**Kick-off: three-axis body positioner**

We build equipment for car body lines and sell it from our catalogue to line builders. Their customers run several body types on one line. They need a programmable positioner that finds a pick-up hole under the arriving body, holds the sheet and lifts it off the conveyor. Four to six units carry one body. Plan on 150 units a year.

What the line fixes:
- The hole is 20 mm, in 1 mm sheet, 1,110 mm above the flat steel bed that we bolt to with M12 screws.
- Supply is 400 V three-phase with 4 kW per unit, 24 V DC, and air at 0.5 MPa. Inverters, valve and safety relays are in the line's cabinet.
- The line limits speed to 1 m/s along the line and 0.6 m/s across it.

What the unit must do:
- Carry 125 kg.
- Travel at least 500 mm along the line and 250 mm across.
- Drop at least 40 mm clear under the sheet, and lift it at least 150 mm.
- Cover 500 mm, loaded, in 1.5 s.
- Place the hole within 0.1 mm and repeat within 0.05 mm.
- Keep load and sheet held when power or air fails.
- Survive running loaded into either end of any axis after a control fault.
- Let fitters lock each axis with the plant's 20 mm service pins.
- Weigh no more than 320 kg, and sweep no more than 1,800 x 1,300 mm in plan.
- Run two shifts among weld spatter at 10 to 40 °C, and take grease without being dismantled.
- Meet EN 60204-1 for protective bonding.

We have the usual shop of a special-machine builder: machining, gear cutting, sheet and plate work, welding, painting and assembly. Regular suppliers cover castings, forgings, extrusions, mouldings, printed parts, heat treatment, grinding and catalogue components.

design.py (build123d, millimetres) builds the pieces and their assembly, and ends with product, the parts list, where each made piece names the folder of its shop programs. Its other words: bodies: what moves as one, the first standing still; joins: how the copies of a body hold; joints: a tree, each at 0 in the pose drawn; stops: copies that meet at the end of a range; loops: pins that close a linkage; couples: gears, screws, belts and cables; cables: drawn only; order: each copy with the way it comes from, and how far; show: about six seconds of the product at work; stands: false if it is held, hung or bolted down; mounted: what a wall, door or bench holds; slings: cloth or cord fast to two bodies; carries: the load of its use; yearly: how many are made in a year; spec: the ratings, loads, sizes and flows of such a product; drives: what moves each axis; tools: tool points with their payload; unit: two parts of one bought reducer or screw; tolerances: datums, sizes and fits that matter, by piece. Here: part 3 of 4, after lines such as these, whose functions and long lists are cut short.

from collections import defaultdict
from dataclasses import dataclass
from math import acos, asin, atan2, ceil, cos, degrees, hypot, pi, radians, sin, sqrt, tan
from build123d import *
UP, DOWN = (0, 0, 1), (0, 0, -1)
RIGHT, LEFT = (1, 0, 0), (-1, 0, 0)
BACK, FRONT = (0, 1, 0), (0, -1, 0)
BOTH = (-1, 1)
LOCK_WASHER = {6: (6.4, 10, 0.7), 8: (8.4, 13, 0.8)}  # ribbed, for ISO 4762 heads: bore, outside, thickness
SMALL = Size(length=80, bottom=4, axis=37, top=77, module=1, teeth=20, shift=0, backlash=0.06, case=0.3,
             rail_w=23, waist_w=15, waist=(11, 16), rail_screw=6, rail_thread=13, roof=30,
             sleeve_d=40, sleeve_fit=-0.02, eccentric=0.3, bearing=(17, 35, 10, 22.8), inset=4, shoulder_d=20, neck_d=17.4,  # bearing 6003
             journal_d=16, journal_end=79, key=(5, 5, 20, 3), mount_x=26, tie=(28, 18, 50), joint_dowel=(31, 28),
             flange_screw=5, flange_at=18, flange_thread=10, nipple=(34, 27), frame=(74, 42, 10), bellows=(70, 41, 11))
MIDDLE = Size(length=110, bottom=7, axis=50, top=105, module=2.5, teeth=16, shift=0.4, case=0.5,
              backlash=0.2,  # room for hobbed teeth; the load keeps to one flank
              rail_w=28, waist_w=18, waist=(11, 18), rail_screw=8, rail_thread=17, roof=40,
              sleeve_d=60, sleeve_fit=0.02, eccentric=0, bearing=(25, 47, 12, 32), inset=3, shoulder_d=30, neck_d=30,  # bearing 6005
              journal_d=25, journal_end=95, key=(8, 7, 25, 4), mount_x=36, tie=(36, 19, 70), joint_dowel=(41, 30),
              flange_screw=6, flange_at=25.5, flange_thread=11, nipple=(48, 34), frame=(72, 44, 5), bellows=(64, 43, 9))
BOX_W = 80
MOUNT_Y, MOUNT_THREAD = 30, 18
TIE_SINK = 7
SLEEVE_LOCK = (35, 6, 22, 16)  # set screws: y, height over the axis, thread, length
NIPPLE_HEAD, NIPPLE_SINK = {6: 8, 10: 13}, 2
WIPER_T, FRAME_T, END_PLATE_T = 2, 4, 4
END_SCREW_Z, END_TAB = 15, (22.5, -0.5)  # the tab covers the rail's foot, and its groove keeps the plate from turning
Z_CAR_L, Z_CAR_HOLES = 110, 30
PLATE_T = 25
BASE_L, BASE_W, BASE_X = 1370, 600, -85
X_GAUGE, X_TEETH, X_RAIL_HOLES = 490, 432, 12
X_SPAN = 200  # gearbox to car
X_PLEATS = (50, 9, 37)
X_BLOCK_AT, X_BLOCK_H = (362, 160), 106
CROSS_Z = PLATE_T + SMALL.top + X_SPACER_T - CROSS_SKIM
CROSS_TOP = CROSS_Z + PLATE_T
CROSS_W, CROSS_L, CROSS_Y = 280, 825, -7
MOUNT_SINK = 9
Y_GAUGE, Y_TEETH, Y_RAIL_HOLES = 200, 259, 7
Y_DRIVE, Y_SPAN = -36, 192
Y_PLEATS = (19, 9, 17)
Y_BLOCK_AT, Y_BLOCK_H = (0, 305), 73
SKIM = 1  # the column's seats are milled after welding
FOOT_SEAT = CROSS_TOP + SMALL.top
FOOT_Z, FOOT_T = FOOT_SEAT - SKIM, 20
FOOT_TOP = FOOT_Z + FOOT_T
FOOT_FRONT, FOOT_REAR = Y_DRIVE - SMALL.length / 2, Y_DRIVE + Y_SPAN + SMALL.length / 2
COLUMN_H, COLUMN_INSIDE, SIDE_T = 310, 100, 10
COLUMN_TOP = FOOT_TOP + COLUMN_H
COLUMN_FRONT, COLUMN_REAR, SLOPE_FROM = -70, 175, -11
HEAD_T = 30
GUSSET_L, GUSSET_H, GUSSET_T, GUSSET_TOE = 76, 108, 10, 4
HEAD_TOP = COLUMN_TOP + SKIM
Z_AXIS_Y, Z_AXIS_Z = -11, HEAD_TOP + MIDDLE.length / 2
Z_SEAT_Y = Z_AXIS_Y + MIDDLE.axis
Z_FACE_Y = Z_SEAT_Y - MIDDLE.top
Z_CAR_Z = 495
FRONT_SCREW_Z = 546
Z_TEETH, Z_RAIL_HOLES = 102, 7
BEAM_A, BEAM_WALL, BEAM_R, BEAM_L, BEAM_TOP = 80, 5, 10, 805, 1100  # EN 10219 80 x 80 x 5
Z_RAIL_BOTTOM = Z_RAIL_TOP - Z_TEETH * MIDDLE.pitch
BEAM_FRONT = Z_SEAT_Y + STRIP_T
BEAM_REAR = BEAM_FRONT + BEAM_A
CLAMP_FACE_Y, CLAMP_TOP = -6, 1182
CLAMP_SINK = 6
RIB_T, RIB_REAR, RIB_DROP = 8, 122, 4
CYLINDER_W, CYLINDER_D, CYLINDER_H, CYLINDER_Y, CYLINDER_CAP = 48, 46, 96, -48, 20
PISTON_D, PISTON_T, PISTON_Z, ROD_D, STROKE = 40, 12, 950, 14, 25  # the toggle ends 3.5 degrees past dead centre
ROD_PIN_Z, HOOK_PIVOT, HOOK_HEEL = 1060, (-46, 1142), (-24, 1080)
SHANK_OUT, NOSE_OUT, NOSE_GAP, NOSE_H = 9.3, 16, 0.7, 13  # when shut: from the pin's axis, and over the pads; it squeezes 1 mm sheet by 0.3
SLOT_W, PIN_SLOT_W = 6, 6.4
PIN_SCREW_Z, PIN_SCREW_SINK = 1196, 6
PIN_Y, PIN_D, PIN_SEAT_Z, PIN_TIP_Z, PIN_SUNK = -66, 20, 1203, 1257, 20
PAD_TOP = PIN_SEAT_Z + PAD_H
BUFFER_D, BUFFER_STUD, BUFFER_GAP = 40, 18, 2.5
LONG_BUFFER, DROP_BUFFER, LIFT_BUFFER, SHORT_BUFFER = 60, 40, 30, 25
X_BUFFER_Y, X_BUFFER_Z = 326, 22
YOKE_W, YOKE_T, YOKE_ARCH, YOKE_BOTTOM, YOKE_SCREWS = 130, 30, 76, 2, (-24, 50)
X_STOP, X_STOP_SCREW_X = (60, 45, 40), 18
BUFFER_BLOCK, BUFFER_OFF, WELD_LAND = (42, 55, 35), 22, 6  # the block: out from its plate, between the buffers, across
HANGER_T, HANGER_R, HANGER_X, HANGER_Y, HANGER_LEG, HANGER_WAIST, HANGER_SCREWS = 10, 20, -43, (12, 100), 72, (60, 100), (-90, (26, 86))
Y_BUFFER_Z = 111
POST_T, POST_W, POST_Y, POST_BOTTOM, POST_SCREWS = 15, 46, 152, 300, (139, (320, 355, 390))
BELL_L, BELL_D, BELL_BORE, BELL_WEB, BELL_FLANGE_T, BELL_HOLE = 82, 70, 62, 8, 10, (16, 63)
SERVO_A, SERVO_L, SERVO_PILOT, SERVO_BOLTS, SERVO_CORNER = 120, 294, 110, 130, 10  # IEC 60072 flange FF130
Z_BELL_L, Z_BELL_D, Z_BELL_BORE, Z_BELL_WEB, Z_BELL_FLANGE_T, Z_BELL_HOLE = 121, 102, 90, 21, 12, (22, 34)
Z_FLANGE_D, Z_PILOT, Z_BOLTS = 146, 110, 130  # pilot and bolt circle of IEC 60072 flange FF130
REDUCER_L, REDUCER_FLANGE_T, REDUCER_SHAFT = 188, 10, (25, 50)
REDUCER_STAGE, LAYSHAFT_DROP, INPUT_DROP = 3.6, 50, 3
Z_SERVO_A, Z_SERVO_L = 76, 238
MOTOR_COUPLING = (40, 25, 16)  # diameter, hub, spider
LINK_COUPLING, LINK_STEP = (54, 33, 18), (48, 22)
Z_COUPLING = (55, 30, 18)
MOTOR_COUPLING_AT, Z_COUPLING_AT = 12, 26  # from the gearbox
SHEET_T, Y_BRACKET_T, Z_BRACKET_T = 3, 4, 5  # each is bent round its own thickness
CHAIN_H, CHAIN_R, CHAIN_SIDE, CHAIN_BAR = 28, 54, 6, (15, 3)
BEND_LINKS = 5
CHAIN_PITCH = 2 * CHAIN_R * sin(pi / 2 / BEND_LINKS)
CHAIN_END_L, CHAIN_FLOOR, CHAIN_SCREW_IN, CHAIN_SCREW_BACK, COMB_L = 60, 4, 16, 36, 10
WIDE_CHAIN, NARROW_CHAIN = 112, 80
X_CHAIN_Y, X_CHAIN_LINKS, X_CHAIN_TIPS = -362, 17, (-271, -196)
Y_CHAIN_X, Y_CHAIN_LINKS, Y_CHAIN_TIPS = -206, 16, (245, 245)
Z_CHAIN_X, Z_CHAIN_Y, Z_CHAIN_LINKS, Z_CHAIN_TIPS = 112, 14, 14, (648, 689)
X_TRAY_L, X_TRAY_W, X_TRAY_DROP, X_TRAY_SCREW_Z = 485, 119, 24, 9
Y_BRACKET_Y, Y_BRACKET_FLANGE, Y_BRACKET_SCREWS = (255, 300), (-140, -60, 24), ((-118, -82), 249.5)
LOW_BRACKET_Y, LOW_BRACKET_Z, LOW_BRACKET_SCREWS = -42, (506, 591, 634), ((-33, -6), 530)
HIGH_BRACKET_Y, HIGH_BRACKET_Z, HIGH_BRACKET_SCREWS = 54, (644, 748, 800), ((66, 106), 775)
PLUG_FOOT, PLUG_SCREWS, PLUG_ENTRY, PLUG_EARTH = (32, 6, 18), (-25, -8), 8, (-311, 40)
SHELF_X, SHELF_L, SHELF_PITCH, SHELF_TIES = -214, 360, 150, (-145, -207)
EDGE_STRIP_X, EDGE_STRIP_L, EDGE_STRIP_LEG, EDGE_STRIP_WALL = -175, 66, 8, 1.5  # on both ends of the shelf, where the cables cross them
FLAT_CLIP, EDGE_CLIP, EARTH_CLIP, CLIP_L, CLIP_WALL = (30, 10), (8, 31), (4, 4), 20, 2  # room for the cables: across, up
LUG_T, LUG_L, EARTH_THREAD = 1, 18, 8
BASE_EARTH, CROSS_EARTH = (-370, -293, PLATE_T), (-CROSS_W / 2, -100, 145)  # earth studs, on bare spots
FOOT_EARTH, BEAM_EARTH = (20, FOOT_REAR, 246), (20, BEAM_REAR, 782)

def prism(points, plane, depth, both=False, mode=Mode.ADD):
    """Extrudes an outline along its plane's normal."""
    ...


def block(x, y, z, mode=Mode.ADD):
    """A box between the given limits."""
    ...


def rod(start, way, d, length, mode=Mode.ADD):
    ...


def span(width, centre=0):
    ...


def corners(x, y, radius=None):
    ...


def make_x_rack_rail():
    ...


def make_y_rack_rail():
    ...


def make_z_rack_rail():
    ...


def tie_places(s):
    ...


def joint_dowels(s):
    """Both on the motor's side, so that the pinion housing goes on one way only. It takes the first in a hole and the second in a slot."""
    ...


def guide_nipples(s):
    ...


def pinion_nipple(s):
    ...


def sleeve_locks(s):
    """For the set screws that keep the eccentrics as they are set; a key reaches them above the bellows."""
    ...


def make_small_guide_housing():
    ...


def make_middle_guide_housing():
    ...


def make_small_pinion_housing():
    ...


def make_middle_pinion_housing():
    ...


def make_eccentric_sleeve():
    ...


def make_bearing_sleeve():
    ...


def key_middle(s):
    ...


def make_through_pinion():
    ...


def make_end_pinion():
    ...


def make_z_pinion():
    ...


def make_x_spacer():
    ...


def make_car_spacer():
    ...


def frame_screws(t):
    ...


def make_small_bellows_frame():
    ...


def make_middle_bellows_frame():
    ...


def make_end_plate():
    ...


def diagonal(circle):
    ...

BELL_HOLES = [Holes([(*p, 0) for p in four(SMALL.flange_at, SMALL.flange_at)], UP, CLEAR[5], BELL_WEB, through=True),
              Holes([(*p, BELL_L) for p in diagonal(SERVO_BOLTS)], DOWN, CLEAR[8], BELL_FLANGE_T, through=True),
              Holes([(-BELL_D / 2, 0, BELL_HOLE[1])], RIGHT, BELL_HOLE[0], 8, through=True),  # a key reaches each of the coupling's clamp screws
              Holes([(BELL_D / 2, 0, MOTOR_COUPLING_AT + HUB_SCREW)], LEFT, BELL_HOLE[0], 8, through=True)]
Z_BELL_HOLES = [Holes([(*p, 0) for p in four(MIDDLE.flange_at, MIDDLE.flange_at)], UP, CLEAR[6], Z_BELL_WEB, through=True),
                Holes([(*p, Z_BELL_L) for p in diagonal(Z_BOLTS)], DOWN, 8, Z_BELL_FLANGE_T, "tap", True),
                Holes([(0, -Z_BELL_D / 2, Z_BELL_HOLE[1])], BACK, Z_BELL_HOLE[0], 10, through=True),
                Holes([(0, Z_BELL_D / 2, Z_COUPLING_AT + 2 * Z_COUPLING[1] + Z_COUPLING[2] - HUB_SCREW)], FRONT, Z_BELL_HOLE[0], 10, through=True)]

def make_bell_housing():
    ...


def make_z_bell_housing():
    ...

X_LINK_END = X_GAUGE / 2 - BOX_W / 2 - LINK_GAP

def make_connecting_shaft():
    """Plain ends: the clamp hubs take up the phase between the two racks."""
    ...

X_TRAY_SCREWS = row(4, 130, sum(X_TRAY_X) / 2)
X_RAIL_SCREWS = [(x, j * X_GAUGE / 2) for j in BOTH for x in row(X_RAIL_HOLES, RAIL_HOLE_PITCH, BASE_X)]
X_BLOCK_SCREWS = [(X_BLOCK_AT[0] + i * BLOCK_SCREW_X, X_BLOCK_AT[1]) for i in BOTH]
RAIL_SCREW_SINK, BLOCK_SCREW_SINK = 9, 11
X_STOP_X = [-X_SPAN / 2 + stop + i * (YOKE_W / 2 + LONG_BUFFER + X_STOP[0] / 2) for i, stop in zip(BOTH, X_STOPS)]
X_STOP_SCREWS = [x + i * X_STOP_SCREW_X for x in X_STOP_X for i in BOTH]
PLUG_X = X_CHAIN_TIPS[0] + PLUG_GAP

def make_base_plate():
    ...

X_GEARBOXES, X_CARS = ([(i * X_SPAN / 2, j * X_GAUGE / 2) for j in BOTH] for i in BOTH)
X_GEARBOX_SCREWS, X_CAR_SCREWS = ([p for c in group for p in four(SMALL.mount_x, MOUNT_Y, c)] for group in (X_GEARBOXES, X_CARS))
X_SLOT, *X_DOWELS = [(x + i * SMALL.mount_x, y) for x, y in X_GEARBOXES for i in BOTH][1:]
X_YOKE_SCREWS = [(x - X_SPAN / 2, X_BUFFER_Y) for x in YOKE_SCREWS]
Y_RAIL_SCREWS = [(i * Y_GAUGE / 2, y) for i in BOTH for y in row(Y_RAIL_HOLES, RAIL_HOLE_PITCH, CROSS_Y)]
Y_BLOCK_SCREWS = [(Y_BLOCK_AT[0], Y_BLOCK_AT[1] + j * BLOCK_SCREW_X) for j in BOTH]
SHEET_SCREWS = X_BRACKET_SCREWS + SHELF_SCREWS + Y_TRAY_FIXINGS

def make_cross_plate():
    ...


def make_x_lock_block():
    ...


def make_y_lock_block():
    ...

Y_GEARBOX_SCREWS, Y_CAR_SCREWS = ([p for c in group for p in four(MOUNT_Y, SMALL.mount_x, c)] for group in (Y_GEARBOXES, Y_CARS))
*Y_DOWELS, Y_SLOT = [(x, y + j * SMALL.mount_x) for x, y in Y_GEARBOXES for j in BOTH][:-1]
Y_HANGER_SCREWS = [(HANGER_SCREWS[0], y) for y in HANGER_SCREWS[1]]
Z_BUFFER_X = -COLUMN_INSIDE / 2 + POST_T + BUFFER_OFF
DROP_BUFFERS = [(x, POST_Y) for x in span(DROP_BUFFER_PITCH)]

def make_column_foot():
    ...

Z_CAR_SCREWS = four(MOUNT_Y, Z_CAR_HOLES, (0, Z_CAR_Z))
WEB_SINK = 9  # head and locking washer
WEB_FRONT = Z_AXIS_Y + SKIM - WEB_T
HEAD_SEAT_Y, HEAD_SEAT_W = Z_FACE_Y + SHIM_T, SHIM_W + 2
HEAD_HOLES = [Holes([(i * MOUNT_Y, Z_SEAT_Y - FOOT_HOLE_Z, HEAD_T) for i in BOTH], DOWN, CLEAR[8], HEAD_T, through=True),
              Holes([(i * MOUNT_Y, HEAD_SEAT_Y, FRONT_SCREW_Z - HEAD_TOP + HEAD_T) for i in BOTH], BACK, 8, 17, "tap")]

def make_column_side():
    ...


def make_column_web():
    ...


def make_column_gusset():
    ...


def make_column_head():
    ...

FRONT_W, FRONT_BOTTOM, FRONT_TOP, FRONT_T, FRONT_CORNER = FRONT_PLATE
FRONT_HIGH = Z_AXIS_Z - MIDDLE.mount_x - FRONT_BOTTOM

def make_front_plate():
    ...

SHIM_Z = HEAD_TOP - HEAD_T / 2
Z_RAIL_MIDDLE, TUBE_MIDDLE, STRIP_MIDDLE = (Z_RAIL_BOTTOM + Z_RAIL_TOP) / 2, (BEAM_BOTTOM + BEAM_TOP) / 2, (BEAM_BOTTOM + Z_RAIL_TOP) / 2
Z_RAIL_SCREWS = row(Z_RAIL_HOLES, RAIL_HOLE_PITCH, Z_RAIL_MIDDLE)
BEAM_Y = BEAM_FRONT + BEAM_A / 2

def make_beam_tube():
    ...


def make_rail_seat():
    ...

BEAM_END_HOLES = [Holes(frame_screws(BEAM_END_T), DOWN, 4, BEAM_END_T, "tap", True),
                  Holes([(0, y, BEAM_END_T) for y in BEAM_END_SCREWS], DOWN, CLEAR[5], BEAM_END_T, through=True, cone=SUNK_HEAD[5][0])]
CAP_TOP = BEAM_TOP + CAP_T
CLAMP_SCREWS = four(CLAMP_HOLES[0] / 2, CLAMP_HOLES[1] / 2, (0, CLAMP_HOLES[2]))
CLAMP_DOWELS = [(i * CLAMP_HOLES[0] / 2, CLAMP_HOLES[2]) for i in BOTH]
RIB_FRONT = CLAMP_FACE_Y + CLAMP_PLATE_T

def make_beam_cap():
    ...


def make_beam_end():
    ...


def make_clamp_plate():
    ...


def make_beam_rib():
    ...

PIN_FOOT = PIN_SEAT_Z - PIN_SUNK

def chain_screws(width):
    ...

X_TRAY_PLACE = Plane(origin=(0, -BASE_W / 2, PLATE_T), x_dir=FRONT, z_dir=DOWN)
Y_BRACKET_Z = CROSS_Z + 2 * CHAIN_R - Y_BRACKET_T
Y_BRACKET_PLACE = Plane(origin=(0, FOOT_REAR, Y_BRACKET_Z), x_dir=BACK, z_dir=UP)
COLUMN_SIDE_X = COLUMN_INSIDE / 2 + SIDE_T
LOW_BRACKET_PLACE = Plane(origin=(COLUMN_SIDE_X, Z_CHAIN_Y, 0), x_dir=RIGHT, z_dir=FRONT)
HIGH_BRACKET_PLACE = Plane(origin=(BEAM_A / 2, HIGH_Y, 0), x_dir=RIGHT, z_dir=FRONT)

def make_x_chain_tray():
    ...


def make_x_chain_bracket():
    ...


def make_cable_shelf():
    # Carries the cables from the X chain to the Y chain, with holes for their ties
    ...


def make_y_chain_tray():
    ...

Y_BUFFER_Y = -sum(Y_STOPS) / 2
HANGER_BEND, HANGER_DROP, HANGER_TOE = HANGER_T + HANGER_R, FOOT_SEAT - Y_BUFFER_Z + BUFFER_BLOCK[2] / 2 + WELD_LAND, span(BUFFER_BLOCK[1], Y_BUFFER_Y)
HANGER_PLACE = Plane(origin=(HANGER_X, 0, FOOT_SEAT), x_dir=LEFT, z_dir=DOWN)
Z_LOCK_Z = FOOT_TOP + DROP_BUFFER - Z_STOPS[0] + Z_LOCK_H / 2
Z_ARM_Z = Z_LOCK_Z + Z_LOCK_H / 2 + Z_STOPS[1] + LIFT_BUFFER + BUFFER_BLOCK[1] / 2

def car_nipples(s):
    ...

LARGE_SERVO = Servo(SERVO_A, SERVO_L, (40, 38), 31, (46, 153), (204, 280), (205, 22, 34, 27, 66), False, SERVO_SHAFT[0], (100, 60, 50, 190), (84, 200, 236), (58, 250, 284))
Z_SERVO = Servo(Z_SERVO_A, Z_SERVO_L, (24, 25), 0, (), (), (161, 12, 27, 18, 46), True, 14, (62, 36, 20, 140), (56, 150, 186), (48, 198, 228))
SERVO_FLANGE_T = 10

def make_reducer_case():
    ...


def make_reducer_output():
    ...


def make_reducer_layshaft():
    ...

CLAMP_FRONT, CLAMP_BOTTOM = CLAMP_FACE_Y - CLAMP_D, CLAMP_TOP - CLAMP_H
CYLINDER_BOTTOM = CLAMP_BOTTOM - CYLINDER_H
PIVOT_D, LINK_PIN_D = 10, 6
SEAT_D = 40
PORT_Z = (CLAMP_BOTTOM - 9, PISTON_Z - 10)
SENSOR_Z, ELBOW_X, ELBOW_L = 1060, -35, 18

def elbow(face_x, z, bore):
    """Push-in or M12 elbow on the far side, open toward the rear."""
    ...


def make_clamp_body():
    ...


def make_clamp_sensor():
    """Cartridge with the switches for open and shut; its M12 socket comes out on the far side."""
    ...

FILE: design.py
def make_clamp_cylinder():
    with BuildPart() as cylinder:
        prism(corners(span(CYLINDER_W), span(CYLINDER_D, CYLINDER_Y), 2), Plane.XY.offset(CYLINDER_BOTTOM), CYLINDER_H - CYLINDER_CAP)
        seam = CYLINDER_BOTTOM + (CYLINDER_H - CYLINDER_CAP) / 2
        block(span(CYLINDER_W), span(CYLINDER_D, CYLINDER_Y), span(1, seam), Mode.SUBTRACT)
        prism(corners(span(CYLINDER_W - 1), span(CYLINDER_D - 1, CYLINDER_Y), 2), Plane.XY.offset(seam), 0.5, both=True)
        rod((0, CYLINDER_Y, PISTON_Z), UP, PISTON_D, PISTON_T + STROKE, Mode.SUBTRACT)
        rod((0, CYLINDER_Y, PISTON_Z), UP, ROD_D + 0.1, CYLINDER_H, Mode.SUBTRACT)
        elbow(-CYLINDER_W / 2, PORT_Z[1], 6)
        rod((ELBOW_X, CYLINDER_Y, PORT_Z[1]), RIGHT, 5.5, -ELBOW_X, Mode.SUBTRACT)
        rod((-4, CYLINDER_Y, PORT_Z[1]), UP, 5, 12, Mode.SUBTRACT)
        rod((-14, CYLINDER_Y, PISTON_Z + PISTON_T), UP, 5, CYLINDER_H, Mode.SUBTRACT)
    return cylinder.part


def make_cylinder_cap():
    with BuildPart() as cap:
        prism(corners(span(CYLINDER_W), span(CYLINDER_D, CYLINDER_Y), 2), Plane.XY.offset(CLAMP_BOTTOM - CYLINDER_CAP), CYLINDER_CAP)
        rod((0, CYLINDER_Y, CLAMP_BOTTOM), DOWN, ROD_D + 0.1, CYLINDER_CAP, Mode.SUBTRACT)
        rod((CYLINDER_W / 2, CYLINDER_Y + 3, PORT_Z[0]), LEFT, 9, 7, Mode.SUBTRACT)  # spare port, plugged
        elbow(-CYLINDER_W / 2, PORT_Z[0], 6)
        rod((ELBOW_X, CYLINDER_Y, PORT_Z[0]), RIGHT, 5.5, -ELBOW_X - 11, Mode.SUBTRACT)
        rod((-14, CYLINDER_Y, PORT_Z[0]), DOWN, 5, CYLINDER_CAP, Mode.SUBTRACT)
    return cap.part


def make_clamp_piston():
    with BuildPart() as piston:
        rod((0, CYLINDER_Y, PISTON_Z), UP, PISTON_D - 0.08, PISTON_T)
        rod((0, CYLINDER_Y, PISTON_Z), UP, ROD_D, ROD_PIN_Z + 6 - PISTON_Z)
        for i in BOTH:
            block((i * 2.9, i * ROD_D), span(2 * ROD_D, CYLINDER_Y), (ROD_PIN_Z - 10, ROD_PIN_Z + 6), Mode.SUBTRACT)
        rod((-8, CYLINDER_Y, ROD_PIN_Z), RIGHT, LINK_PIN_D, 16)
    return piston.part


def make_toggle_link():
    """Two plates on a spacer, which join the piston rod to the hook's heel."""
    ends = [(CYLINDER_Y, ROD_PIN_Z), HOOK_HEEL]
    middle = tuple((a + b) / 2 for a, b in zip(*ends))
    with BuildPart() as link:
        with BuildSketch(Plane.YZ):
            SlotCenterPoint(middle, ends[1], 12)
            with Locations(*ends):
                Circle(LINK_PIN_D / 2 + 0.03, mode=Mode.SUBTRACT)
        extrude(amount=7, both=True)
        Box(SLOT_W, 4 * CLAMP_TOP, 4 * CLAMP_TOP, mode=Mode.SUBTRACT)
        rod((-SLOT_W / 2, *middle), RIGHT, 5, SLOT_W)
    return link.part


def hook_swing():
    """Degrees from open to shut, from the triangle of pivot, heel and rod pin."""
    pivot, heel = Vector(*HOOK_PIVOT), Vector(*HOOK_HEEL)
    arm, link = (heel - pivot).length, (heel - Vector(CYLINDER_Y, ROD_PIN_Z)).length
    reach = Vector(CYLINDER_Y, ROD_PIN_Z + STROKE) - pivot
    corner = acos((arm ** 2 + reach.length ** 2 - link ** 2) / (2 * arm * reach.length))
    return degrees(atan2(reach.Y, reach.X) + corner - atan2(heel.Y - pivot.Y, heel.X - pivot.X))


def make_clamp_hook():
    """Open, all of it lies inside the pin. Shut, only the nose comes out, flat on the sheet."""
    (py, pz), (hy, hz), under = HOOK_PIVOT, HOOK_HEEL, PAD_TOP + NOSE_GAP

    def opened(out, z, *corner):
        p = Vector(PIN_Y - out - py, z - pz).rotate(Axis.Z, -hook_swing())
        return py + p.X, pz + p.Y, *corner

    head = [opened(NOSE_OUT, under + NOSE_H, 4), opened(NOSE_OUT, under), opened(SHANK_OUT, under)]
    with BuildPart() as hook:
        prism([(hy + 7, hz - 3, 3), (py + 10, pz + 4, 5), (-58, 1172, 8), (-57.5, head[0][1], 5), *head, (-69, 1168, 8),
               (py - 10, pz - 4, 5), (hy - 5, hz - 8, 3)], Plane.YZ, SLOT_W / 2 - 0.1, both=True)
        rod((-14.9, py, pz), RIGHT, PIVOT_D, 29.8)
        rod((-8, hy, hz), RIGHT, LINK_PIN_D, 16)
    return hook.part


# ================================================================ where every copy stands, and how it gets there
places = defaultdict(list)  # piece: the places of its copies
bodies = defaultdict(list)
joins, slings = [], []


def put(piece, body, *where):
    """Books copies of a piece on a body, and gives their names."""
    names = [f"{piece}-{len(places[piece]) + k + 1}" for k in range(len(where))]
    places[piece] += where
    bodies[body] += names
    return names


def at(origin, z=UP, x=None):
    return Plane(origin=origin, z_dir=z, x_dir=x).location if x else Plane(origin=origin, z_dir=z).location


def way(frame, direction):
    """A direction of a local frame, in the product's."""
    return [round(v, 6) + 0.0 for v in (frame * Location(direction)).position - frame.position]


def point(frame, local):
    return [round(v, 4) + 0.0 for v in (frame * Location(local)).position]


def step(copies, source=None, travel=60):
    return {"put": copies, "from": list(source), "travel": travel} if source else {"put": copies}


def group(name, steps, source, travel):
    return [{"group": name, "steps": steps}, step(["@" + name], source, travel)]


def screws(size, body, heads, out, frame=Location(), kind="Screw"):
    """The step that drives screws whose heads bear at these points, and look toward out."""
    length = int(size.split("x")[1])
    return step(put(f"{kind} {size}", body, *[frame * at(p, out) for p in heads]), way(frame, out), length + 2)


def locked_screws(size, body, seats, out):
    """Screws with a short grip keep their preload by a locking washer under the head."""
    d = int(size[1:].split("x")[0])
    return [step(put(f"Locking washer M{d}", body, *[at(p, out) for p in seats]), out, 12),
            screws(size, body, [Vector(p) + Vector(out) * LOCK_WASHER[d][2] for p in seats], out)]


def dowels(size, body, feet, out, frame=Location()):
    return step(put(f"Dowel {size}", body, *[frame * at(p, out) for p in feet]), way(frame, out), int(size.split("x")[1]) + 2)


def join(how, one, others):
    joins.extend([one[0], other, how] for other in others)


def scale_name(s):
    return "Small" if s is SMALL else "Middle"


def on_end(x, i):
    """For a flat piece that stands across the rail at x and looks along i."""
    return at((x, 0, 0), (i, 0, 0), (0, i, 0))


def guide_steps(s, box, body):
    """The roller units go into the rail's waist from each side, and the guide housing over them."""
    units = [put(f"{scale_name(s)} roller unit", body, box * Rot(0, 0, turn)) for turn in (0, 180)]
    return [step(units[0], way(box, BACK), 8), step(units[1], way(box, FRONT), 8),
            step(put(f"{scale_name(s)} guide housing", body, box), way(box, UP), 120),
            dowels("6x16", body, [(*p, s.axis - 8) for p in joint_dowels(s)], UP, box)]


def closing_steps(s, box, body):
    cover = put(f"{scale_name(s)} pinion housing", body, box)
    steps = [step(cover, way(box, UP), 70), screws(f"M6x{s.tie[2]}", body, [(*p, s.top - TIE_SINK) for p in tie_places(s)], UP, box)]
    for h in sleeve_locks(s):
        tip = s.eccentric + sqrt((s.sleeve_d + s.sleeve_fit) ** 2 / 4 - (SLEEVE_LOCK[1] - 2) ** 2)  # the cup's lower rim bites the sleeve
        steps.append({**screws(f"M5x{SLEEVE_LOCK[3]}", body, [(tip + SLEEVE_LOCK[3], y, z) for _, y, z in h.at], RIGHT, box, "Set screw"), "travel": 25})
    return steps + nipple_steps([*guide_nipples(s), pinion_nipple(s)], box, body)


def nipple_steps(patterns, box, body):
    return [step(put(f"Grease nipple M{h.d}", body, *[box * at(Vector(p) + Vector(h.into) * NIPPLE_SINK, -Vector(h.into)) for p in h.at]), way(box, -Vector(h.into)), 9)
            for h in patterns]


def buffer_step(length, body, seat, out):
    return step(put(f"Buffer {BUFFER_D}x{length}", body, at(seat, out)), out, BUFFER_STUD + 2)


def wiper_step(s, box, length, i, body, travel):
    return step(put(f"{scale_name(s)} wiper", body, box * on_end(i * length / 2, i)), way(box, (i, 0, 0)), travel)


def frame_steps(s, box, x, i, body, screw):
    """A bellows frame with its back at x, and its two screws."""
    place = box * on_end(x, i)
    frame = put(f"{scale_name(s)} bellows frame", body, place)
    return frame, [step(frame, way(box, UP), 60), screws(screw, body, frame_screws(FRAME_T), UP, place, "Countersunk screw")]


def spin(s, rail_middle, teeth):
    """The pinion's frame in its gearbox, turned so that a tooth stands in the nearest gap."""
    off = (rail_middle + (teeth + 1) % 2 * s.pitch / 2 + s.pitch / 2) % s.pitch - s.pitch / 2
    return at((0, 0, s.axis), BACK, (sin(off / s.radius), 0, -cos(off / s.radius)))


def pinion_steps(s, piece, box, turn, keyed, carrier, shaft_body):
    """A pinion shaft with its bearings and sleeves, and a key at each end named."""
    shaft = put(piece, shaft_body, box * turn)
    steps = [step(shaft)]
    for j in BOTH:
        place = box * at((0, j * s.seat, s.axis), (0, j, 0), RIGHT)
        inner, outer = put(f"{scale_name(s)} inner ring", shaft_body, place), put(f"{scale_name(s)} outer ring", carrier, place)
        cup = put("Eccentric sleeve" if s.eccentric else "Bearing sleeve", carrier, place)
        join("press", shaft, inner)
        steps += [step(inner + outer, way(place, UP), 80), step(cup, way(place, UP), 80)]
    keys = put(f"{scale_name(s)} key", shaft_body, *[box * turn * Location((0, 0, j * key_middle(s))) for j in keyed])
    return shaft, steps + [step([key], way(box * turn, RIGHT), 10) for key in keys]


def coupling(sizes, hubs, spider, body, place):
    """Hub, spider and hub along a frame's z."""
    _, hub, middle = sizes
    return (put(hubs[0], body, place), put(spider, body, place * Location((0, 0, hub))),
            put(hubs[1], body, place * Location((0, 0, 2 * hub + middle), (180, 0, 0))))


def servo(name, m, place, carrier, shaft_body):
    return (put(f"{name} housing", carrier, place) + put(f"{name} stator", carrier, place * Location((0, 0, -m.stator[3])))
            + put(f"{name} brake", carrier, place * Location((0, 0, -m.brake[2]))) + put(f"{name} encoder", carrier, place * Location((0, 0, -m.encoder[2])))
            + put(f"{name} rotor", shaft_body, place))


def bellows_spans(rail_middle, rail_length, box_to_car):
    """(start, length) of the three bellows on a horizontal rail, from the gearbox's middle."""
    reach = SMALL.length / 2 + WIPER_T + FRAME_T
    ends = [rail_middle - rail_length / 2 + FRAME_T, -reach, reach, box_to_car - reach, box_to_car + reach, rail_middle + rail_length / 2 - FRAME_T]
    return [(a, b - a) for a, b in zip(ends[::2], ends[1::2])]


@dataclass(frozen=True)
class Slideway:
    """Two rack rails with a gearbox and a car on each. The frame lies between the gearboxes, with the motor toward +y."""
    tag: str
    frame: Location
    gauge: float
    teeth: int
    rail_middle: float
    box_to_car: float
    pleats: tuple
    fixed: str
    moving: str
    shaft: str

    @property
    def boxes(self):
        return [self.frame * Location((0, j * self.gauge / 2, 0)) for j in BOTH]

    @property
    def flange(self):
        """Of the motor."""
        return self.boxes[1] * at((0, BOX_W / 2 + BELL_L, SMALL.axis), FRONT, RIGHT)

    @property
    def spans(self):
        return bellows_spans(self.rail_middle, self.teeth * SMALL.pitch, self.box_to_car)


X_WAY = Slideway("X", at((-X_SPAN / 2, 0, PLATE_T), UP, RIGHT), X_GAUGE, X_TEETH, BASE_X + X_SPAN / 2, X_SPAN, X_PLEATS, "base", "x slide", "x shaft")
Y_WAY = Slideway("Y", at((0, Y_DRIVE, CROSS_TOP), UP, BACK), Y_GAUGE, Y_TEETH, CROSS_Y - Y_DRIVE, Y_SPAN, Y_PLEATS, "x slide", "y slide", "y shaft")
BELLOWS_PLACES = ("first", "middle", "last")
Z_BOX = at((0, Z_SEAT_Y, Z_AXIS_Z), FRONT, UP)
Z_SPANS = [(Z_RAIL_BOTTOM + FRAME_T, Z_CAR_Z - Z_CAR_L / 2 - WIPER_T - FRAME_T), (Z_AXIS_Z + MIDDLE.length / 2 + WIPER_T + FRAME_T, BEAM_TOP - FRAME_T)]


def rail_steps(w, heads, seat_z):
    rails = put(f"{w.tag} rack rail", w.fixed, *[box * Location((w.rail_middle, 0, 0)) for box in w.boxes])
    return [step(rails, UP, 40), screws("M6x25", w.fixed, [(*p, seat_z - PLATE_T + RAIL_SCREW_SINK) for p in heads], DOWN)]


def shaft_line_steps(w):
    """Both pinions and what joins them, built on the bench. A hub without a key is tightened last, with both pinions in mesh, so that the two racks share the load."""
    turn = spin(SMALL, w.rail_middle, w.teeth)
    line, toward_motor = w.frame * turn, way(w.frame, BACK)
    end, steps = pinion_steps(SMALL, "End pinion", w.boxes[0], turn, (1,) if w is X_WAY else (), w.moving, w.shaft)
    through, through_steps = pinion_steps(SMALL, "Through pinion", w.boxes[1], turn, BOTH, w.moving, w.shaft)
    if w is X_WAY:
        near = coupling(LINK_COUPLING, ("Link hub 16", "Link hub 25"), "Link spider", w.shaft, line * Location((0, 0, -X_LINK_END)))
        far = coupling(LINK_COUPLING, ("Link hub 16", "Link hub 25"), "Link spider", w.shaft, line * Location((0, 0, X_LINK_END), (180, 0, 0)))
        shaft = put("Connecting shaft", w.shaft, line)
        join("clamp", shaft, near[2] + far[2])
        steps += [step(sum(near, []), toward_motor, 50), step(shaft, toward_motor, 50), step(sum(far, []), toward_motor, 50)]
        join("clamp", through, far[0])
    else:
        near = coupling(LINK_COUPLING, ("Link hub 16", "Link hub 16"), "Link spider", w.shaft, line * Location((0, 0, -LINK_COUPLING[1] - LINK_COUPLING[2] / 2)))
        steps += [step(sum(near, []), toward_motor, 50)]
        join("clamp", through, near[2])
    join("clamp", end, near[0])
    steps += group(f"{w.tag} driven pinion", through_steps, toward_motor, 50)
    return through, group(f"{w.tag} shaft line", steps, UP, 120)

def slideway_steps(w):
    """Everything that runs on, covers and drives one pair of rails."""
    half, length = w.teeth * SMALL.pitch / 2, SMALL.length
    steps = [s for box in w.boxes for s in guide_steps(SMALL, box, w.moving)]
    through, line_steps = shaft_line_steps(w)
    steps += line_steps
    for box in w.boxes:
        car = box * Location((w.box_to_car, 0, 0))
        far = half + w.rail_middle + 10
        steps += closing_steps(SMALL, box, w.moving)
        steps += [wiper_step(SMALL, box, length, -1, w.moving, half - w.rail_middle), wiper_step(SMALL, box, length, 1, w.moving, far)]
        steps += [{**wiper_step(SMALL, car, length, -1, w.moving, far - w.box_to_car + length / 2), "from": way(box, RIGHT)},
                  step(put("Small guide car", w.moving, car), way(box, RIGHT), far - w.box_to_car + length / 2), wiper_step(SMALL, car, length, 1, w.moving, far - w.box_to_car),
                  *nipple_steps(car_nipples(SMALL), car, w.moving)]
        frames = {}
        for k, (block_place, i) in enumerate([(box, -1), (box, 1), (car, -1), (car, 1)], 1):
            frames[k], more = frame_steps(SMALL, block_place, i * (length / 2 + WIPER_T), i, w.moving, "M4x12")
            steps += more
        for k, i in ((0, -1), (5, 1)):
            end = box * on_end(w.rail_middle + i * half, i)
            frames[k], more = frame_steps(SMALL, box, w.rail_middle + i * half, -i, w.fixed, "M4x8")
            steps += [step(put("End plate", w.fixed, end), way(end, UP), 20), screws("M6x16", w.fixed, [(0, END_SCREW_Z, END_PLATE_T)], UP, end), *more]
        for k, (start, _) in enumerate(w.spans):
            cloth = put(f"{w.tag} {BELLOWS_PLACES[k]} bellows", w.moving if k < 2 else w.fixed, box * Location((start, 0, 0)))
            join("glue", cloth, frames[2 * k] + frames[2 * k + 1])  # every bellows holds by self-adhesive hook-and-loop tape, and lifts off for service
            if k != 1:
                slings.append([cloth[0], w.fixed, w.moving])
            steps.append(step(cloth, UP, 60))
        steps.append(step(put("Car spacer", w.moving, car * Location((0, 0, SMALL.axis))), UP, 50))
    face = w.boxes[1] * at((0, BOX_W / 2, SMALL.axis), BACK, RIGHT)
    out = way(face, UP)
    hubs = coupling(MOTOR_COUPLING, ("Motor hub 16", "Motor hub 19"), "Motor spider", w.shaft,
                    w.boxes[1] * spin(SMALL, w.rail_middle, w.teeth) * Location((0, 0, BOX_W / 2 + MOTOR_COUPLING_AT)))
    motor = servo("Servo", LARGE_SERVO, w.flange, w.moving, w.shaft)
    join("clamp", through, hubs[0])
    join("clamp", motor[-1:], hubs[2])
    steps += [step(put("Bell housing", w.moving, face), out, 60), screws("M5x16", w.moving, [(*p[:2], BELL_WEB) for p in BELL_HOLES[0].at], UP, face),
              step(sum(hubs, []), out, 90), step(motor, out, 60),
              screws("M8x30", w.moving, [(*p, BELL_FLANGE_T) for p in diagonal(SERVO_BOLTS)], UP, w.flange, "Hex bolt")]
    for x, y in diagonal(SERVO_BOLTS):  # the nuts come in from the side, between the motor's flange and its case
        nut = put("Nut M8", w.moving, w.flange * at((x, y, -SERVO_FLANGE_T), DOWN, RIGHT))
        steps.append({"put": nut, "path": [way(w.flange, (0, 0, -10.5)), way(w.flange, (x, 0, 0))]})
    return steps


def base_steps():
    steps = [step(put("Base plate", "base", Location())), *rail_steps(X_WAY, X_RAIL_SCREWS, PLATE_T),
             step(put("X lock block", "base", Location((*X_BLOCK_AT, PLATE_T))), UP),
             screws("M10x30", "base", [(*p, BLOCK_SCREW_SINK) for p in X_BLOCK_SCREWS], DOWN),
             step(put("X chain tray", "base", X_TRAY_PLACE.location), FRONT),
             *locked_screws("M6x10", "base", [(x, -BASE_W / 2 - SHEET_T, X_TRAY_SCREW_Z) for x in X_TRAY_SCREWS], FRONT),
             step(put("X stop block", "base", *[Location((x, BASE_W / 2, 0)) for x in X_STOP_X]), BACK),
             screws("M10x50", "base", [(x, BASE_W / 2 + X_STOP[1] - BLOCK_SCREW_SINK, PLATE_T / 2) for x in X_STOP_SCREWS], BACK)]
    return group("base", steps, UP, 200)


def edge_strip_steps(body):
    strips = put("Edge strip", body, *[at((EDGE_STRIP_X, j * SHELF_L / 2, CROSS_Z - SHEET_T / 2), UP, (j, 0, 0)) for j in BOTH])
    join("clamp", ["Cable shelf-1"], strips)
    return [step([strip], (0, j, 0), EDGE_STRIP_LEG + 2) for j, strip in zip(BOTH, strips)]


def cross_plate_steps():
    """The gearbox at the motor is dowelled and tightened first. The other gearbox and the cars follow their rails, and are tightened last, from above, after a run of the slide."""
    body, under, box_top = "x slide", CROSS_Z - SHEET_T, PLATE_T + SMALL.top
    steps = [step(put("Cross plate", body, Location((0, 0, CROSS_Z)))), *rail_steps(Y_WAY, Y_RAIL_SCREWS, CROSS_TOP),
             step(put("Y lock block", body, Location((*Y_BLOCK_AT, CROSS_TOP), (0, 0, 90))), UP),
             screws("M10x30", body, [(*p, CROSS_Z + BLOCK_SCREW_SINK) for p in Y_BLOCK_SCREWS], DOWN),
             step([name for piece in ("X chain bracket", "Cable shelf", "Y chain tray") for name in put(piece, body, Location((0, 0, under)))], DOWN),
             *locked_screws("M6x10", body, [(*p, under) for p in SHEET_SCREWS], DOWN),
             *edge_strip_steps(body),
             step(put("X buffer yoke", body, at((-X_SPAN / 2, X_BUFFER_Y + YOKE_T / 2, 0), FRONT, RIGHT)), DOWN),
             screws("M10x30", body, [(*p, CROSS_TOP - BLOCK_SCREW_SINK) for p in X_YOKE_SCREWS], UP),
             *[buffer_step(LONG_BUFFER, body, ((i * YOKE_W - X_SPAN) / 2, X_BUFFER_Y, X_BUFFER_Z), (i, 0, 0)) for i in BOTH]]
    return [dowels("6x50", body, [(*p, box_top - 10) for p in (*X_DOWELS, X_SLOT)], UP),
            step(put("X spacer", body, *[Location((*p, box_top)) for p in X_GEARBOXES + X_CARS]), UP),
            *group("cross plate", steps, UP, 200),
            screws("M8x60", body, [(*p, CROSS_TOP - MOUNT_SINK) for p in X_GEARBOX_SCREWS], UP),
            screws("M8x100", body, [(*p, CROSS_TOP - MOUNT_SINK) for p in X_CAR_SCREWS], UP)]


def column_steps():
    """The foot is dowelled and tightened to its four supports in the same order as the cross plate."""
    # Column and beam have MAG fillet welds of 5 mm, the buffer blocks of 4 mm, left out beside screw heads, buffers and seats; the beads aren't drawn
    body = "y slide"
    foot = put("Column foot", body, Location((0, 0, FOOT_Z)))
    web = put("Column web", body, at((0, Z_AXIS_Y + SKIM, FOOT_TOP), FRONT, RIGHT))
    sides = put("Left column side", body, at((-COLUMN_SIDE_X, 0, FOOT_TOP), RIGHT, BACK)) + put("Column side", body, at((COLUMN_INSIDE / 2, 0, FOOT_TOP), RIGHT, BACK))
    head = put("Column head", body, Location((0, 0, HEAD_TOP - HEAD_T)))
    gussets = put("Column gusset", body, *[at((i * COLUMN_SIDE_X, y + i * GUSSET_T / 2, FOOT_TOP), (0, -i, 0), (i, 0, 0)) for i in BOTH for y in (Y_DRIVE, Y_DRIVE + Y_SPAN)])
    join("weld", foot, web + sides + gussets)
    join("weld", web, sides + head)
    for k in (0, 1):
        join("weld", sides[k:], head + gussets[2 * k:2 * k + 2])
    steps = [step(foot), step(web, UP), step(head, FRONT), step(sides[:1], LEFT), step(sides[1:], RIGHT), step(gussets, UP, 120)]
    return [dowels("6x20", body, [(*p, FOOT_SEAT - 10) for p in (*Y_DOWELS, Y_SLOT)], UP), *group("column", steps, UP, 200),
            screws("M8x35", body, [(*p, FOOT_TOP) for p in Y_GEARBOX_SCREWS], UP), screws("M8x70", body, [(*p, FOOT_TOP) for p in Y_CAR_SCREWS], UP)]


def hanger_steps():
    """Before the beam is in, the hanger goes down through the column and then sideways under the foot."""
    body, face = "y slide", HANGER_X - HANGER_T
    hanger, carrier = put("Y buffer hanger", body, HANGER_PLACE.location), put("Buffer block", body, at((face, Y_BUFFER_Y, Y_BUFFER_Z), UP, LEFT))
    join("weld", hanger, carrier)
    steps = [step(hanger), step(carrier, LEFT), *[buffer_step(SHORT_BUFFER, body, (face - BUFFER_OFF, y, Y_BUFFER_Z), (0, j, 0)) for j, y in zip(BOTH, HANGER_TOE)]]
    return [{"group": "Y buffers", "steps": steps}, {"put": ["@Y buffers"], "path": [[0, 0, -1.5], [79, 24, 0], [0, 0, 500]]},
            screws("M10x30", body, [(*p, FOOT_TOP) for p in Y_HANGER_SCREWS], UP), *[buffer_step(DROP_BUFFER, body, (*p, FOOT_TOP), UP) for p in DROP_BUFFERS]]


def post_steps():
    """The post is tightened with the service pin through it and the beam's block; the pin then holds the lift while its drive is fitted."""
    body = "y slide"
    post = put("Z stop post", body, at((-COLUMN_INSIDE / 2, POST_Y, Z_LOCK_Z), RIGHT, BACK))
    arm = put("Buffer block", body, at((Z_BUFFER_X - BUFFER_OFF, POST_Y, Z_ARM_Z), BACK, RIGHT))
    join("weld", post, arm)
    steps = [step(post), step(arm, RIGHT), buffer_step(LIFT_BUFFER, body, (Z_BUFFER_X, POST_Y, Z_ARM_Z - BUFFER_BLOCK[1] / 2), DOWN)]
    return [*group("Z stop", steps, BACK, 80), screws("M8x25", body, [(-COLUMN_SIDE_X, POST_SCREWS[0], z) for z in POST_SCREWS[1]], LEFT)]


def beam_steps():
    """The welded beam takes its rail with the car already on it, and is lowered into the column."""
    body, car = "z slide", at((0, Z_SEAT_Y, Z_CAR_Z), FRONT, UP)
    tube = put("Beam tube", body, Location((0, BEAM_Y, TUBE_MIDDLE)))
    seat = put("Rail seat", body, at((0, BEAM_FRONT, STRIP_MIDDLE), FRONT, UP))
    cap, lock = put("Beam cap", body, Location((0, 0, BEAM_TOP))), put("Z lock block", body, Location((0, BEAM_REAR, Z_LOCK_Z)))
    face = put("Clamp plate", body, at((0, CLAMP_FACE_Y, CAP_TOP), BACK, LEFT))
    rib = put("Beam rib", body, at((-RIB_T / 2, 0, CAP_TOP), RIGHT, BACK))
    join("weld", tube, seat + cap + lock)
    join("weld", cap, face + rib)
    join("weld", face, rib)
    rail = [step(put("Z rack rail", body, at((0, Z_SEAT_Y, Z_RAIL_MIDDLE), FRONT, UP))), step(put("Middle guide car", "y slide", car), DOWN, 320),
            *nipple_steps(car_nipples(MIDDLE), car, "y slide"), wiper_step(MIDDLE, car, Z_CAR_L, -1, "y slide", 200),
            wiper_step(MIDDLE, Z_BOX, MIDDLE.length, 1, "y slide", 450)]
    steps = [step(tube), step(seat, FRONT), step(cap, UP), step(lock, BACK), step(face, UP), step(rib, UP), *group("Z rail", rail, FRONT, 100),
             screws("M8x25", body, [(0, BEAM_FRONT + BEAM_WALL, z) for z in Z_RAIL_SCREWS], BACK)]
    steps[-1]["travel"] = BEAM_A + 25
    end = Z_BOX * on_end(Z_RAIL_BOTTOM - Z_AXIS_Z, -1)
    steps += [step(put("Beam end", body, end), DOWN, 20), screws("M5x16", body, BEAM_END_HOLES[1].at, UP, end, "Countersunk screw")]
    low, more = frame_steps(MIDDLE, Z_BOX, Z_RAIL_BOTTOM - Z_AXIS_Z, 1, body, "M4x10")
    under_car, car_more = frame_steps(MIDDLE, car, -Z_CAR_L / 2 - WIPER_T, -1, "y slide", "M4x12")
    cloth = put("Z lower bellows", "y slide", at((0, Z_SEAT_Y, Z_SPANS[0][0]), FRONT, UP))
    join("glue", cloth, low + under_car)
    slings.append([cloth[0], "y slide", body])
    return [*group("beam", steps + more + car_more + [step(cloth, FRONT)], UP, 320),
            *locked_screws("M8x20", "y slide", [(x, WEB_FRONT + WEB_SINK, z) for x, z in Z_CAR_SCREWS], FRONT)]


Z_FLANGE = at((-BOX_W / 2 - Z_BELL_L, Z_AXIS_Y, Z_AXIS_Z), RIGHT, BACK)
Z_MOTOR = Z_FLANGE * Location((0, -INPUT_DROP, -REDUCER_L), (0, 0, 180))


def z_drive_steps():
    """The gearbox takes its place from the rail and is screwed down to the head; only then is the gap behind the front plate measured for the shim."""
    body, turn = "y slide", spin(MIDDLE, Z_RAIL_MIDDLE - Z_AXIS_Z, Z_TEETH)
    steps = guide_steps(MIDDLE, Z_BOX, body)
    pinion, built = pinion_steps(MIDDLE, "Z pinion", Z_BOX, turn, (1,), body, "z shaft")
    steps += group("Z pinion", built, FRONT, 120) + closing_steps(MIDDLE, Z_BOX, body)
    outside, washer = Z_FACE_Y - FRONT_T, 1.6
    high = [(i * MOUNT_Y, outside, FRONT_BOTTOM + FRONT_HIGH) for i in BOTH]
    front, dowel = put("Front plate", body, at((0, Z_FACE_Y, FRONT_BOTTOM), FRONT, RIGHT)), dowels("6x20", body, [(0, Z_FACE_Y + 9, high[0][2])], FRONT)
    join("press", front, dowel["put"])
    steps += [screws("M8x45", body, [(x, y, HEAD_TOP - HEAD_T) for x, y, _ in HEAD_HOLES[0].at], DOWN),
              step(put("Front shim", body, at((0, HEAD_SEAT_Y, SHIM_Z), FRONT, RIGHT)), FRONT),
              *group("front plate", [step(front), dowel], FRONT, 60),
              *locked_screws("M8x20", body, [(i * MOUNT_Y, outside + WEB_SINK, FRONT_SCREW_Z) for i in BOTH], FRONT),
              step(put("Washer M8", body, *[at(p, FRONT) for p in high]), FRONT, 10),
              screws("M8x25", body, [(x, y - washer, z) for x, y, z in high], FRONT)]
    low, more = frame_steps(MIDDLE, Z_BOX, MIDDLE.length / 2 + WIPER_T, 1, body, "M4x12")
    top, top_more = frame_steps(MIDDLE, Z_BOX, BEAM_TOP - Z_AXIS_Z, -1, "z slide", "M4x12")
    cloth = put("Z upper bellows", body, at((0, Z_SEAT_Y, Z_SPANS[1][0]), FRONT, UP))
    join("glue", cloth, low + top)
    slings.append([cloth[0], body, "z slide"])
    face = at((-BOX_W / 2, Z_AXIS_Y, Z_AXIS_Z), LEFT, UP)
    hubs = coupling(Z_COUPLING, ("Z hub", "Z hub"), "Z spider", "z shaft", Z_BOX * turn * Location((0, 0, BOX_W / 2 + Z_COUPLING_AT)))
    output = put("Reducer output", "z shaft", Z_BOX * turn * Location((0, 0, BOX_W / 2 + Z_BELL_L), (180, 0, 0)))
    unit = put("Reducer case", body, Z_FLANGE) + output + put("Reducer layshaft", "z layshaft", Z_FLANGE * Location((0, -LAYSHAFT_DROP, 0))) + servo("Z servo", Z_SERVO, Z_MOTOR, body, "z rotor")
    join("clamp", pinion, hubs[0])
    join("clamp", output, hubs[2])
    steps += [*more, *top_more, step(cloth, FRONT), step(put("Z bell housing", body, face), LEFT, 80),
              screws("M6x30", body, [(*p[:2], Z_BELL_WEB) for p in Z_BELL_HOLES[0].at], UP, face), step(sum(hubs, []), LEFT, 120), step(unit, LEFT, 70)]
    for x, y in diagonal(Z_BOLTS):  # these bolts come in from the side, between the flange and the case
        bolt = put("Hex bolt M8x20", body, Z_FLANGE * at((x, y, -REDUCER_FLANGE_T), DOWN))
        steps.append({"put": bolt, "path": [way(Z_FLANGE, (0, 0, -20.5)), way(Z_FLANGE, (4 * x, 0, 0))]})
    return steps


def clamp_steps():
    body, here = "z slide", Location()
    unit = [name for piece in ("Clamp body", "Clamp sensor", "Cylinder cap", "Clamp cylinder") for name in put(piece, body, here)]
    unit += put("Clamp piston", "piston", here) + put("Toggle link", "toggle", here) + put("Clamp hook", "hook", here)
    pins = dowels("8x20", body, [(x, RIB_FRONT - 2, z) for x, z in CLAMP_DOWELS], FRONT)
    join("press", ["Clamp plate-1"], pins["put"])
    return [pins, step(unit, FRONT),
            screws("M8x16", body, [(x, RIB_FRONT - CLAMP_SINK, z) for x, z in CLAMP_SCREWS], BACK),
            step(put("Locating pin", body, Location((0, PIN_Y, PIN_FOOT))), UP),
            screws("M5x10", body, [(PIN_SCREW_SINK - SEAT_D / 2, PIN_Y, PIN_SCREW_Z)], LEFT)]


@dataclass(frozen=True)
class Chain:
    """A drag chain. Its frame lies on the first pin; both runs point to +x, and the moving one lies toward +z."""
    tag: str
    frame: Location
    width: float
    links: int
    tips: tuple
    sense: int  # 1 if its slide's travel points to +x
    fixed: str
    moving: str

    def laid(self, flat):
        """(x, z) of every pin while so much of the chain lies on the fixed run."""
        p, r = CHAIN_PITCH, CHAIN_R
        count, rest = divmod(flat, p)
        first = atan2(r, rest) + asin((p ** 2 - rest ** 2 - 2 * r ** 2) / (2 * r * hypot(rest, r)))
        pins = [(-k * p, 0) for k in range(int(count) + 1)]
        pins += [(-flat - r * sin(a), r - r * cos(a)) for a in (first + k * pi / BEND_LINKS for k in range(BEND_LINKS))]
        while len(pins) <= self.links:
            pins.append((pins[-1][0] + sqrt(p ** 2 - (2 * r - pins[-1][1]) ** 2), 2 * r))
        return pins

    def pins(self, travel=0):
        short, long = 0, (self.links - BEND_LINKS) * CHAIN_PITCH
        while long - short > 1e-7:
            flat = (short + long) / 2
            short, long = (flat, long) if self.laid(flat)[-1][0] > self.sense * (self.tips[1] - self.tips[0] + travel) else (short, flat)
        return self.laid(short)

    def headings(self, travel=0):
        pins = self.pins(travel)
        return [degrees(atan2(abs(b[1] - a[1]), a[0] - b[0])) for a, b in zip(pins, pins[1:])]

    def bends(self, travel=0):
        headings = self.headings(travel)
        return [b - a for a, b in zip([0, *headings], headings)]

    @property
    def names(self):
        """Of the links' bodies, and of the hinges that carry them."""
        return [f"{self.tag} chain {k + 1}" for k in range(self.links)]

    @property
    def seats(self):
        """Of every link, and last of the moving end."""
        return [self.frame * Location((x, 0, z), (0, turn, 0)) for (x, z), turn in zip(self.pins(), [*self.headings(), 180])]

    @property
    def kind(self):
        return "Wide" if self.width == WIDE_CHAIN else "Narrow"


X_CHAIN = Chain("x", at((X_CHAIN_TIPS[0] - CHAIN_END_L, X_CHAIN_Y, PLATE_T + CHAIN_H / 2), UP, RIGHT), WIDE_CHAIN, X_CHAIN_LINKS, X_CHAIN_TIPS, 1, "base", "x slide")
Y_CHAIN = Chain("y", at((Y_CHAIN_X, Y_CHAIN_TIPS[0] + CHAIN_END_L, CROSS_Z + CHAIN_H / 2), UP, FRONT), WIDE_CHAIN, Y_CHAIN_LINKS, Y_CHAIN_TIPS, -1, "x slide", "y slide")
Z_CHAIN = Chain("z", at((Z_CHAIN_X, Z_CHAIN_Y + CHAIN_H / 2, Z_CHAIN_TIPS[0] - CHAIN_END_L), BACK, UP), NARROW_CHAIN, Z_CHAIN_LINKS, Z_CHAIN_TIPS, 1, "y slide", "z slide")
CHAINS = (X_CHAIN, Y_CHAIN, Z_CHAIN)


def chain_end_steps(c, i, sheet):
    """The thick brackets are tapped; the thinner sheets take lock nuts."""
    body, place, piece = (c.fixed, c.frame, "fixed") if i > 0 else (c.moving, c.seats[-1], "moving")
    heads = [(i * (CHAIN_END_L - CHAIN_SCREW_BACK), y, i * (CHAIN_FLOOR - CHAIN_H / 2)) for y in chain_screws(c.width)]
    steps = [step(put(f"{c.kind} {piece} end", body, place), way(place, (0, 0, i)), 40),
             screws("M5x10" if sheet == Z_BRACKET_T else "M5x16", body, heads, (0, 0, i), place, "Countersunk screw")]
    if sheet < Z_BRACKET_T:
        nuts = put("Lock nut M5", body, *[place * at((x, y, -i * (CHAIN_H / 2 + sheet)), (0, 0, -i)) for x, y, _ in heads])
        steps.append(step(nuts, way(place, (0, 0, -i)), 10))
    return steps


def chain_steps():
    """Each end is screwed to its sheet, and the links are sprung onto the pins between them."""
    steps = [step(put("Connector strip", "base", Location()), FRONT),
             screws("M5x16", "base", [(PLUG_X + x, -BASE_W / 2 - PLUG_FOOT[1], PLATE_T / 2) for x in PLUG_SCREWS], FRONT),
             *chain_end_steps(X_CHAIN, 1, SHEET_T), *chain_end_steps(Y_CHAIN, 1, SHEET_T),
             step(put("Y chain bracket", "y slide", Y_BRACKET_PLACE.location), BACK, 20),
             screws("M5x10", "y slide", [(x, FOOT_REAR + Y_BRACKET_T, Y_BRACKET_SCREWS[1]) for x in Y_BRACKET_SCREWS[0]], BACK),
             step(put("Lower chain bracket", "y slide", LOW_BRACKET_PLACE.location), RIGHT),
             screws("M6x12", "y slide", [(COLUMN_SIDE_X + Z_BRACKET_T, y, LOW_BRACKET_SCREWS[1]) for y in LOW_BRACKET_SCREWS[0]], RIGHT),
             *chain_end_steps(Z_CHAIN, 1, Z_BRACKET_T),
             step(put("Upper chain bracket", "z slide", HIGH_BRACKET_PLACE.location), RIGHT),
             screws("M5x10", "z slide", [(BEAM_A / 2 + Z_BRACKET_T, y, HIGH_BRACKET_SCREWS[1]) for y in HIGH_BRACKET_SCREWS[0]], RIGHT)]
    for c, sheet in zip(CHAINS, (SHEET_T, Y_BRACKET_T, Z_BRACKET_T)):
        steps += chain_end_steps(c, -1, sheet) + [{"put": put(f"{c.kind} chain link", body, seat), "in_place": "opened"} for body, seat in zip(c.names, c.seats)]
    return steps


# Each body's earth stud: where, the way it looks, and the way each of its lugs points
STUDS = {"base": (BASE_EARTH, UP, [RIGHT]), "x slide": (CROSS_EARTH, LEFT, [FRONT, BACK]), "y slide": (FOOT_EARTH, BACK, [LEFT, UP]), "z slide": (BEAM_EARTH, BACK, [RIGHT])}
CLIP_OFF = CLIP_WALL + FLAT_CLIP[1] / 2  # from a face to the cables in its clip
MOTOR_CLIP_AT = 70  # from a motor's rear
X_MOTOR_CLIP = point(X_WAY.flange, (-SERVO_A / 2, 22, MOTOR_CLIP_AT - SERVO_L))
Y_MOTOR_CLIP = point(Y_WAY.flange, (SERVO_A / 2, 22, MOTOR_CLIP_AT - SERVO_L))
Z_MOTOR_CLIP = point(Z_MOTOR, (-Z_SERVO_A / 2, 0, MOTOR_CLIP_AT - Z_SERVO_L))
BRACKET_CLIP, INSIDE_CLIP = (-100, 225, Y_BRACKET_Z + Y_BRACKET_T), (COLUMN_INSIDE / 2, 151, 365)
RISER_Y, RISER_CLIPS, SLOPE_CLIP_Y, EARTH_CLIPS = 52, (330, 460), 80, (-180, 150)
BEAM_CLIP, BEAM_RISER_X, BEAM_CROSSING = (15, BEAM_REAR, 955), 19, 990  # the clamp's leads pass beside and above the stop post
CLAMP_RISER_X = COLUMN_SIDE_X - SIDE_T / 2


def lug(body, k):
    place, out, ways = STUDS[body]
    return at(Vector(place) + Vector(out) * k * LUG_T, out, ways[k])


def wiring_steps():
    """Earth lugs, and clips that hold the cables between chains and plugs."""
    steps = []
    for body, (place, out, ways) in STUDS.items():
        steps += [step(put("Earth lug", body, lug(body, k)), out, 12) for k in range(len(ways))]
        steps.append(screws("M5x8", body, [Vector(place) + Vector(out) * len(ways) * LUG_T], out))
    clips = [("Flat", "x slide", "Servo housing-1", X_MOTOR_CLIP, LEFT, BACK), ("Flat", "y slide", "Servo housing-2", Y_MOTOR_CLIP, BACK, RIGHT),
             ("Flat", "y slide", "Z servo housing-1", Z_MOTOR_CLIP, BACK, RIGHT), ("Flat", "y slide", "Y chain bracket-1", BRACKET_CLIP, UP, RIGHT),
             *[("Flat", "y slide", "Left column side-1", (-COLUMN_SIDE_X, RISER_Y, z), LEFT, UP) for z in RISER_CLIPS],
             ("Flat", "y slide", "Column side-1", INSIDE_CLIP, LEFT, UP),
             ("Edge", "y slide", "Column side-1", (CLAMP_RISER_X, SLOPE_CLIP_Y, COLUMN_TOP + SLOPE_FROM - SLOPE_CLIP_Y), (0, 1, 1), (0, -1, 1)),
             *[("Earth", "x slide", "Cross plate-1", (CROSS_EARTH[0], y, CROSS_EARTH[2]), LEFT, BACK) for y in EARTH_CLIPS],
             ("Flat", "z slide", "Beam tube-1", BEAM_CLIP, BACK, UP)]
    for kind, body, host, place, out, along in clips:
        clip = put(f"{kind} cable clip", body, at(place, out, along))
        join("glue", [host], clip)
        steps.append(step(clip, Vector(out).normalized(), 10))
    return steps


# Screws are of class 8.8 or better; buffers, plain nuts and the screws without a lock nut or locking washer are set with medium threadlocker.
order = [*base_steps(), *slideway_steps(X_WAY), *cross_plate_steps(), *slideway_steps(Y_WAY), *column_steps(), *hanger_steps(), *beam_steps(), *post_steps(),
         *z_drive_steps(), *clamp_steps(), *chain_steps(), *wiring_steps()]


def copies(piece, shape):
    return [place * shape for place in places[piece]]


if __name__ == "__main__":
    assembly = Compound(children=[
        *copies("Base plate", make_base_plate()),  # Base plate
        *copies("X rack rail", make_x_rack_rail()),  # X rack rail
        *copies("X lock block", make_x_lock_block()),  # X lock block
        *copies("X chain tray", make_x_chain_tray()),  # X chain tray
        *copies("Small guide housing", make_small_guide_housing()),  # Small guide housing
        *copies("End pinion", make_end_pinion()),  # End pinion
        *copies("Eccentric sleeve", make_eccentric_sleeve()),  # Eccentric sleeve
        *copies("Through pinion", make_through_pinion()),  # Through pinion
        *copies("Connecting shaft", make_connecting_shaft()),  # Connecting shaft
        *copies("Small pinion housing", make_small_pinion_housing()),  # Small pinion housing
        *copies("Small bellows frame", make_small_bellows_frame()),  # Small bellows frame
        *copies("End plate", make_end_plate()),  # End plate
        *copies("Car spacer", make_car_spacer()),  # Car spacer
        *copies("Bell housing", make_bell_housing()),  # Bell housing
        *copies("Cross plate", make_cross_plate()),  # Cross plate
        *copies("Y rack rail", make_y_rack_rail()),  # Y rack rail
        *copies("Y lock block", make_y_lock_block()),  # Y lock block
        *copies("X chain bracket", make_x_chain_bracket()),  # X chain bracket
        *copies("Cable shelf", make_cable_shelf()),  # Cable shelf
        *copies("Y chain tray", make_y_chain_tray()),  # Y chain tray
        *copies("X spacer", make_x_spacer()),  # X spacer
        *copies("Column foot", make_column_foot()),  # Column foot
        *copies("Column web", make_column_web()),  # Column web
        *copies("Column side", make_column_side()),  # Column side
        *copies("Column head", make_column_head()),  # Column head
        *copies("Column gusset", make_column_gusset()),  # Column gusset
        *copies("Beam tube", make_beam_tube()),  # Beam tube
        *copies("Rail seat", make_rail_seat()),  # Rail seat
        *copies("Beam cap", make_beam_cap()),  # Beam cap
        *copies("Beam end", make_beam_end()),  # Beam end
        *copies("Clamp plate", make_clamp_plate()),  # Clamp plate
        *copies("Beam rib", make_beam_rib()),  # Beam rib

        *copies("Z rack rail", make_z_rack_rail()),  # Z rack rail
        *copies("Middle bellows frame", make_middle_bellows_frame()),  # Middle bellows frame
        *copies("Middle guide housing", make_middle_guide_housing()),  # Middle guide housing
        *copies("Z pinion", make_z_pinion()),  # Z pinion
        *copies("Bearing sleeve", make_bearing_sleeve()),  # Bearing sleeve
        *copies("Middle pinion housing", make_middle_pinion_housing()),  # Middle pinion housing
        *copies("Front plate", make_front_plate()),  # Front plate
        *copies("Reducer output", make_reducer_output()),  # Reducer output
        *copies("Reducer case", make_reducer_case()),  # Reducer case
        *copies("Reducer layshaft", make_reducer_layshaft()),  # Reducer layshaft
        *copies("Z bell housing", make_z_bell_housing()),  # Z bell housing
        *copies("Clamp body", make_clamp_body()),  # Clamp body
        *copies("Clamp sensor", make_clamp_sensor()),  # Clamp sensor
        *copies("Cylinder cap", make_cylinder_cap()),  # Cylinder cap
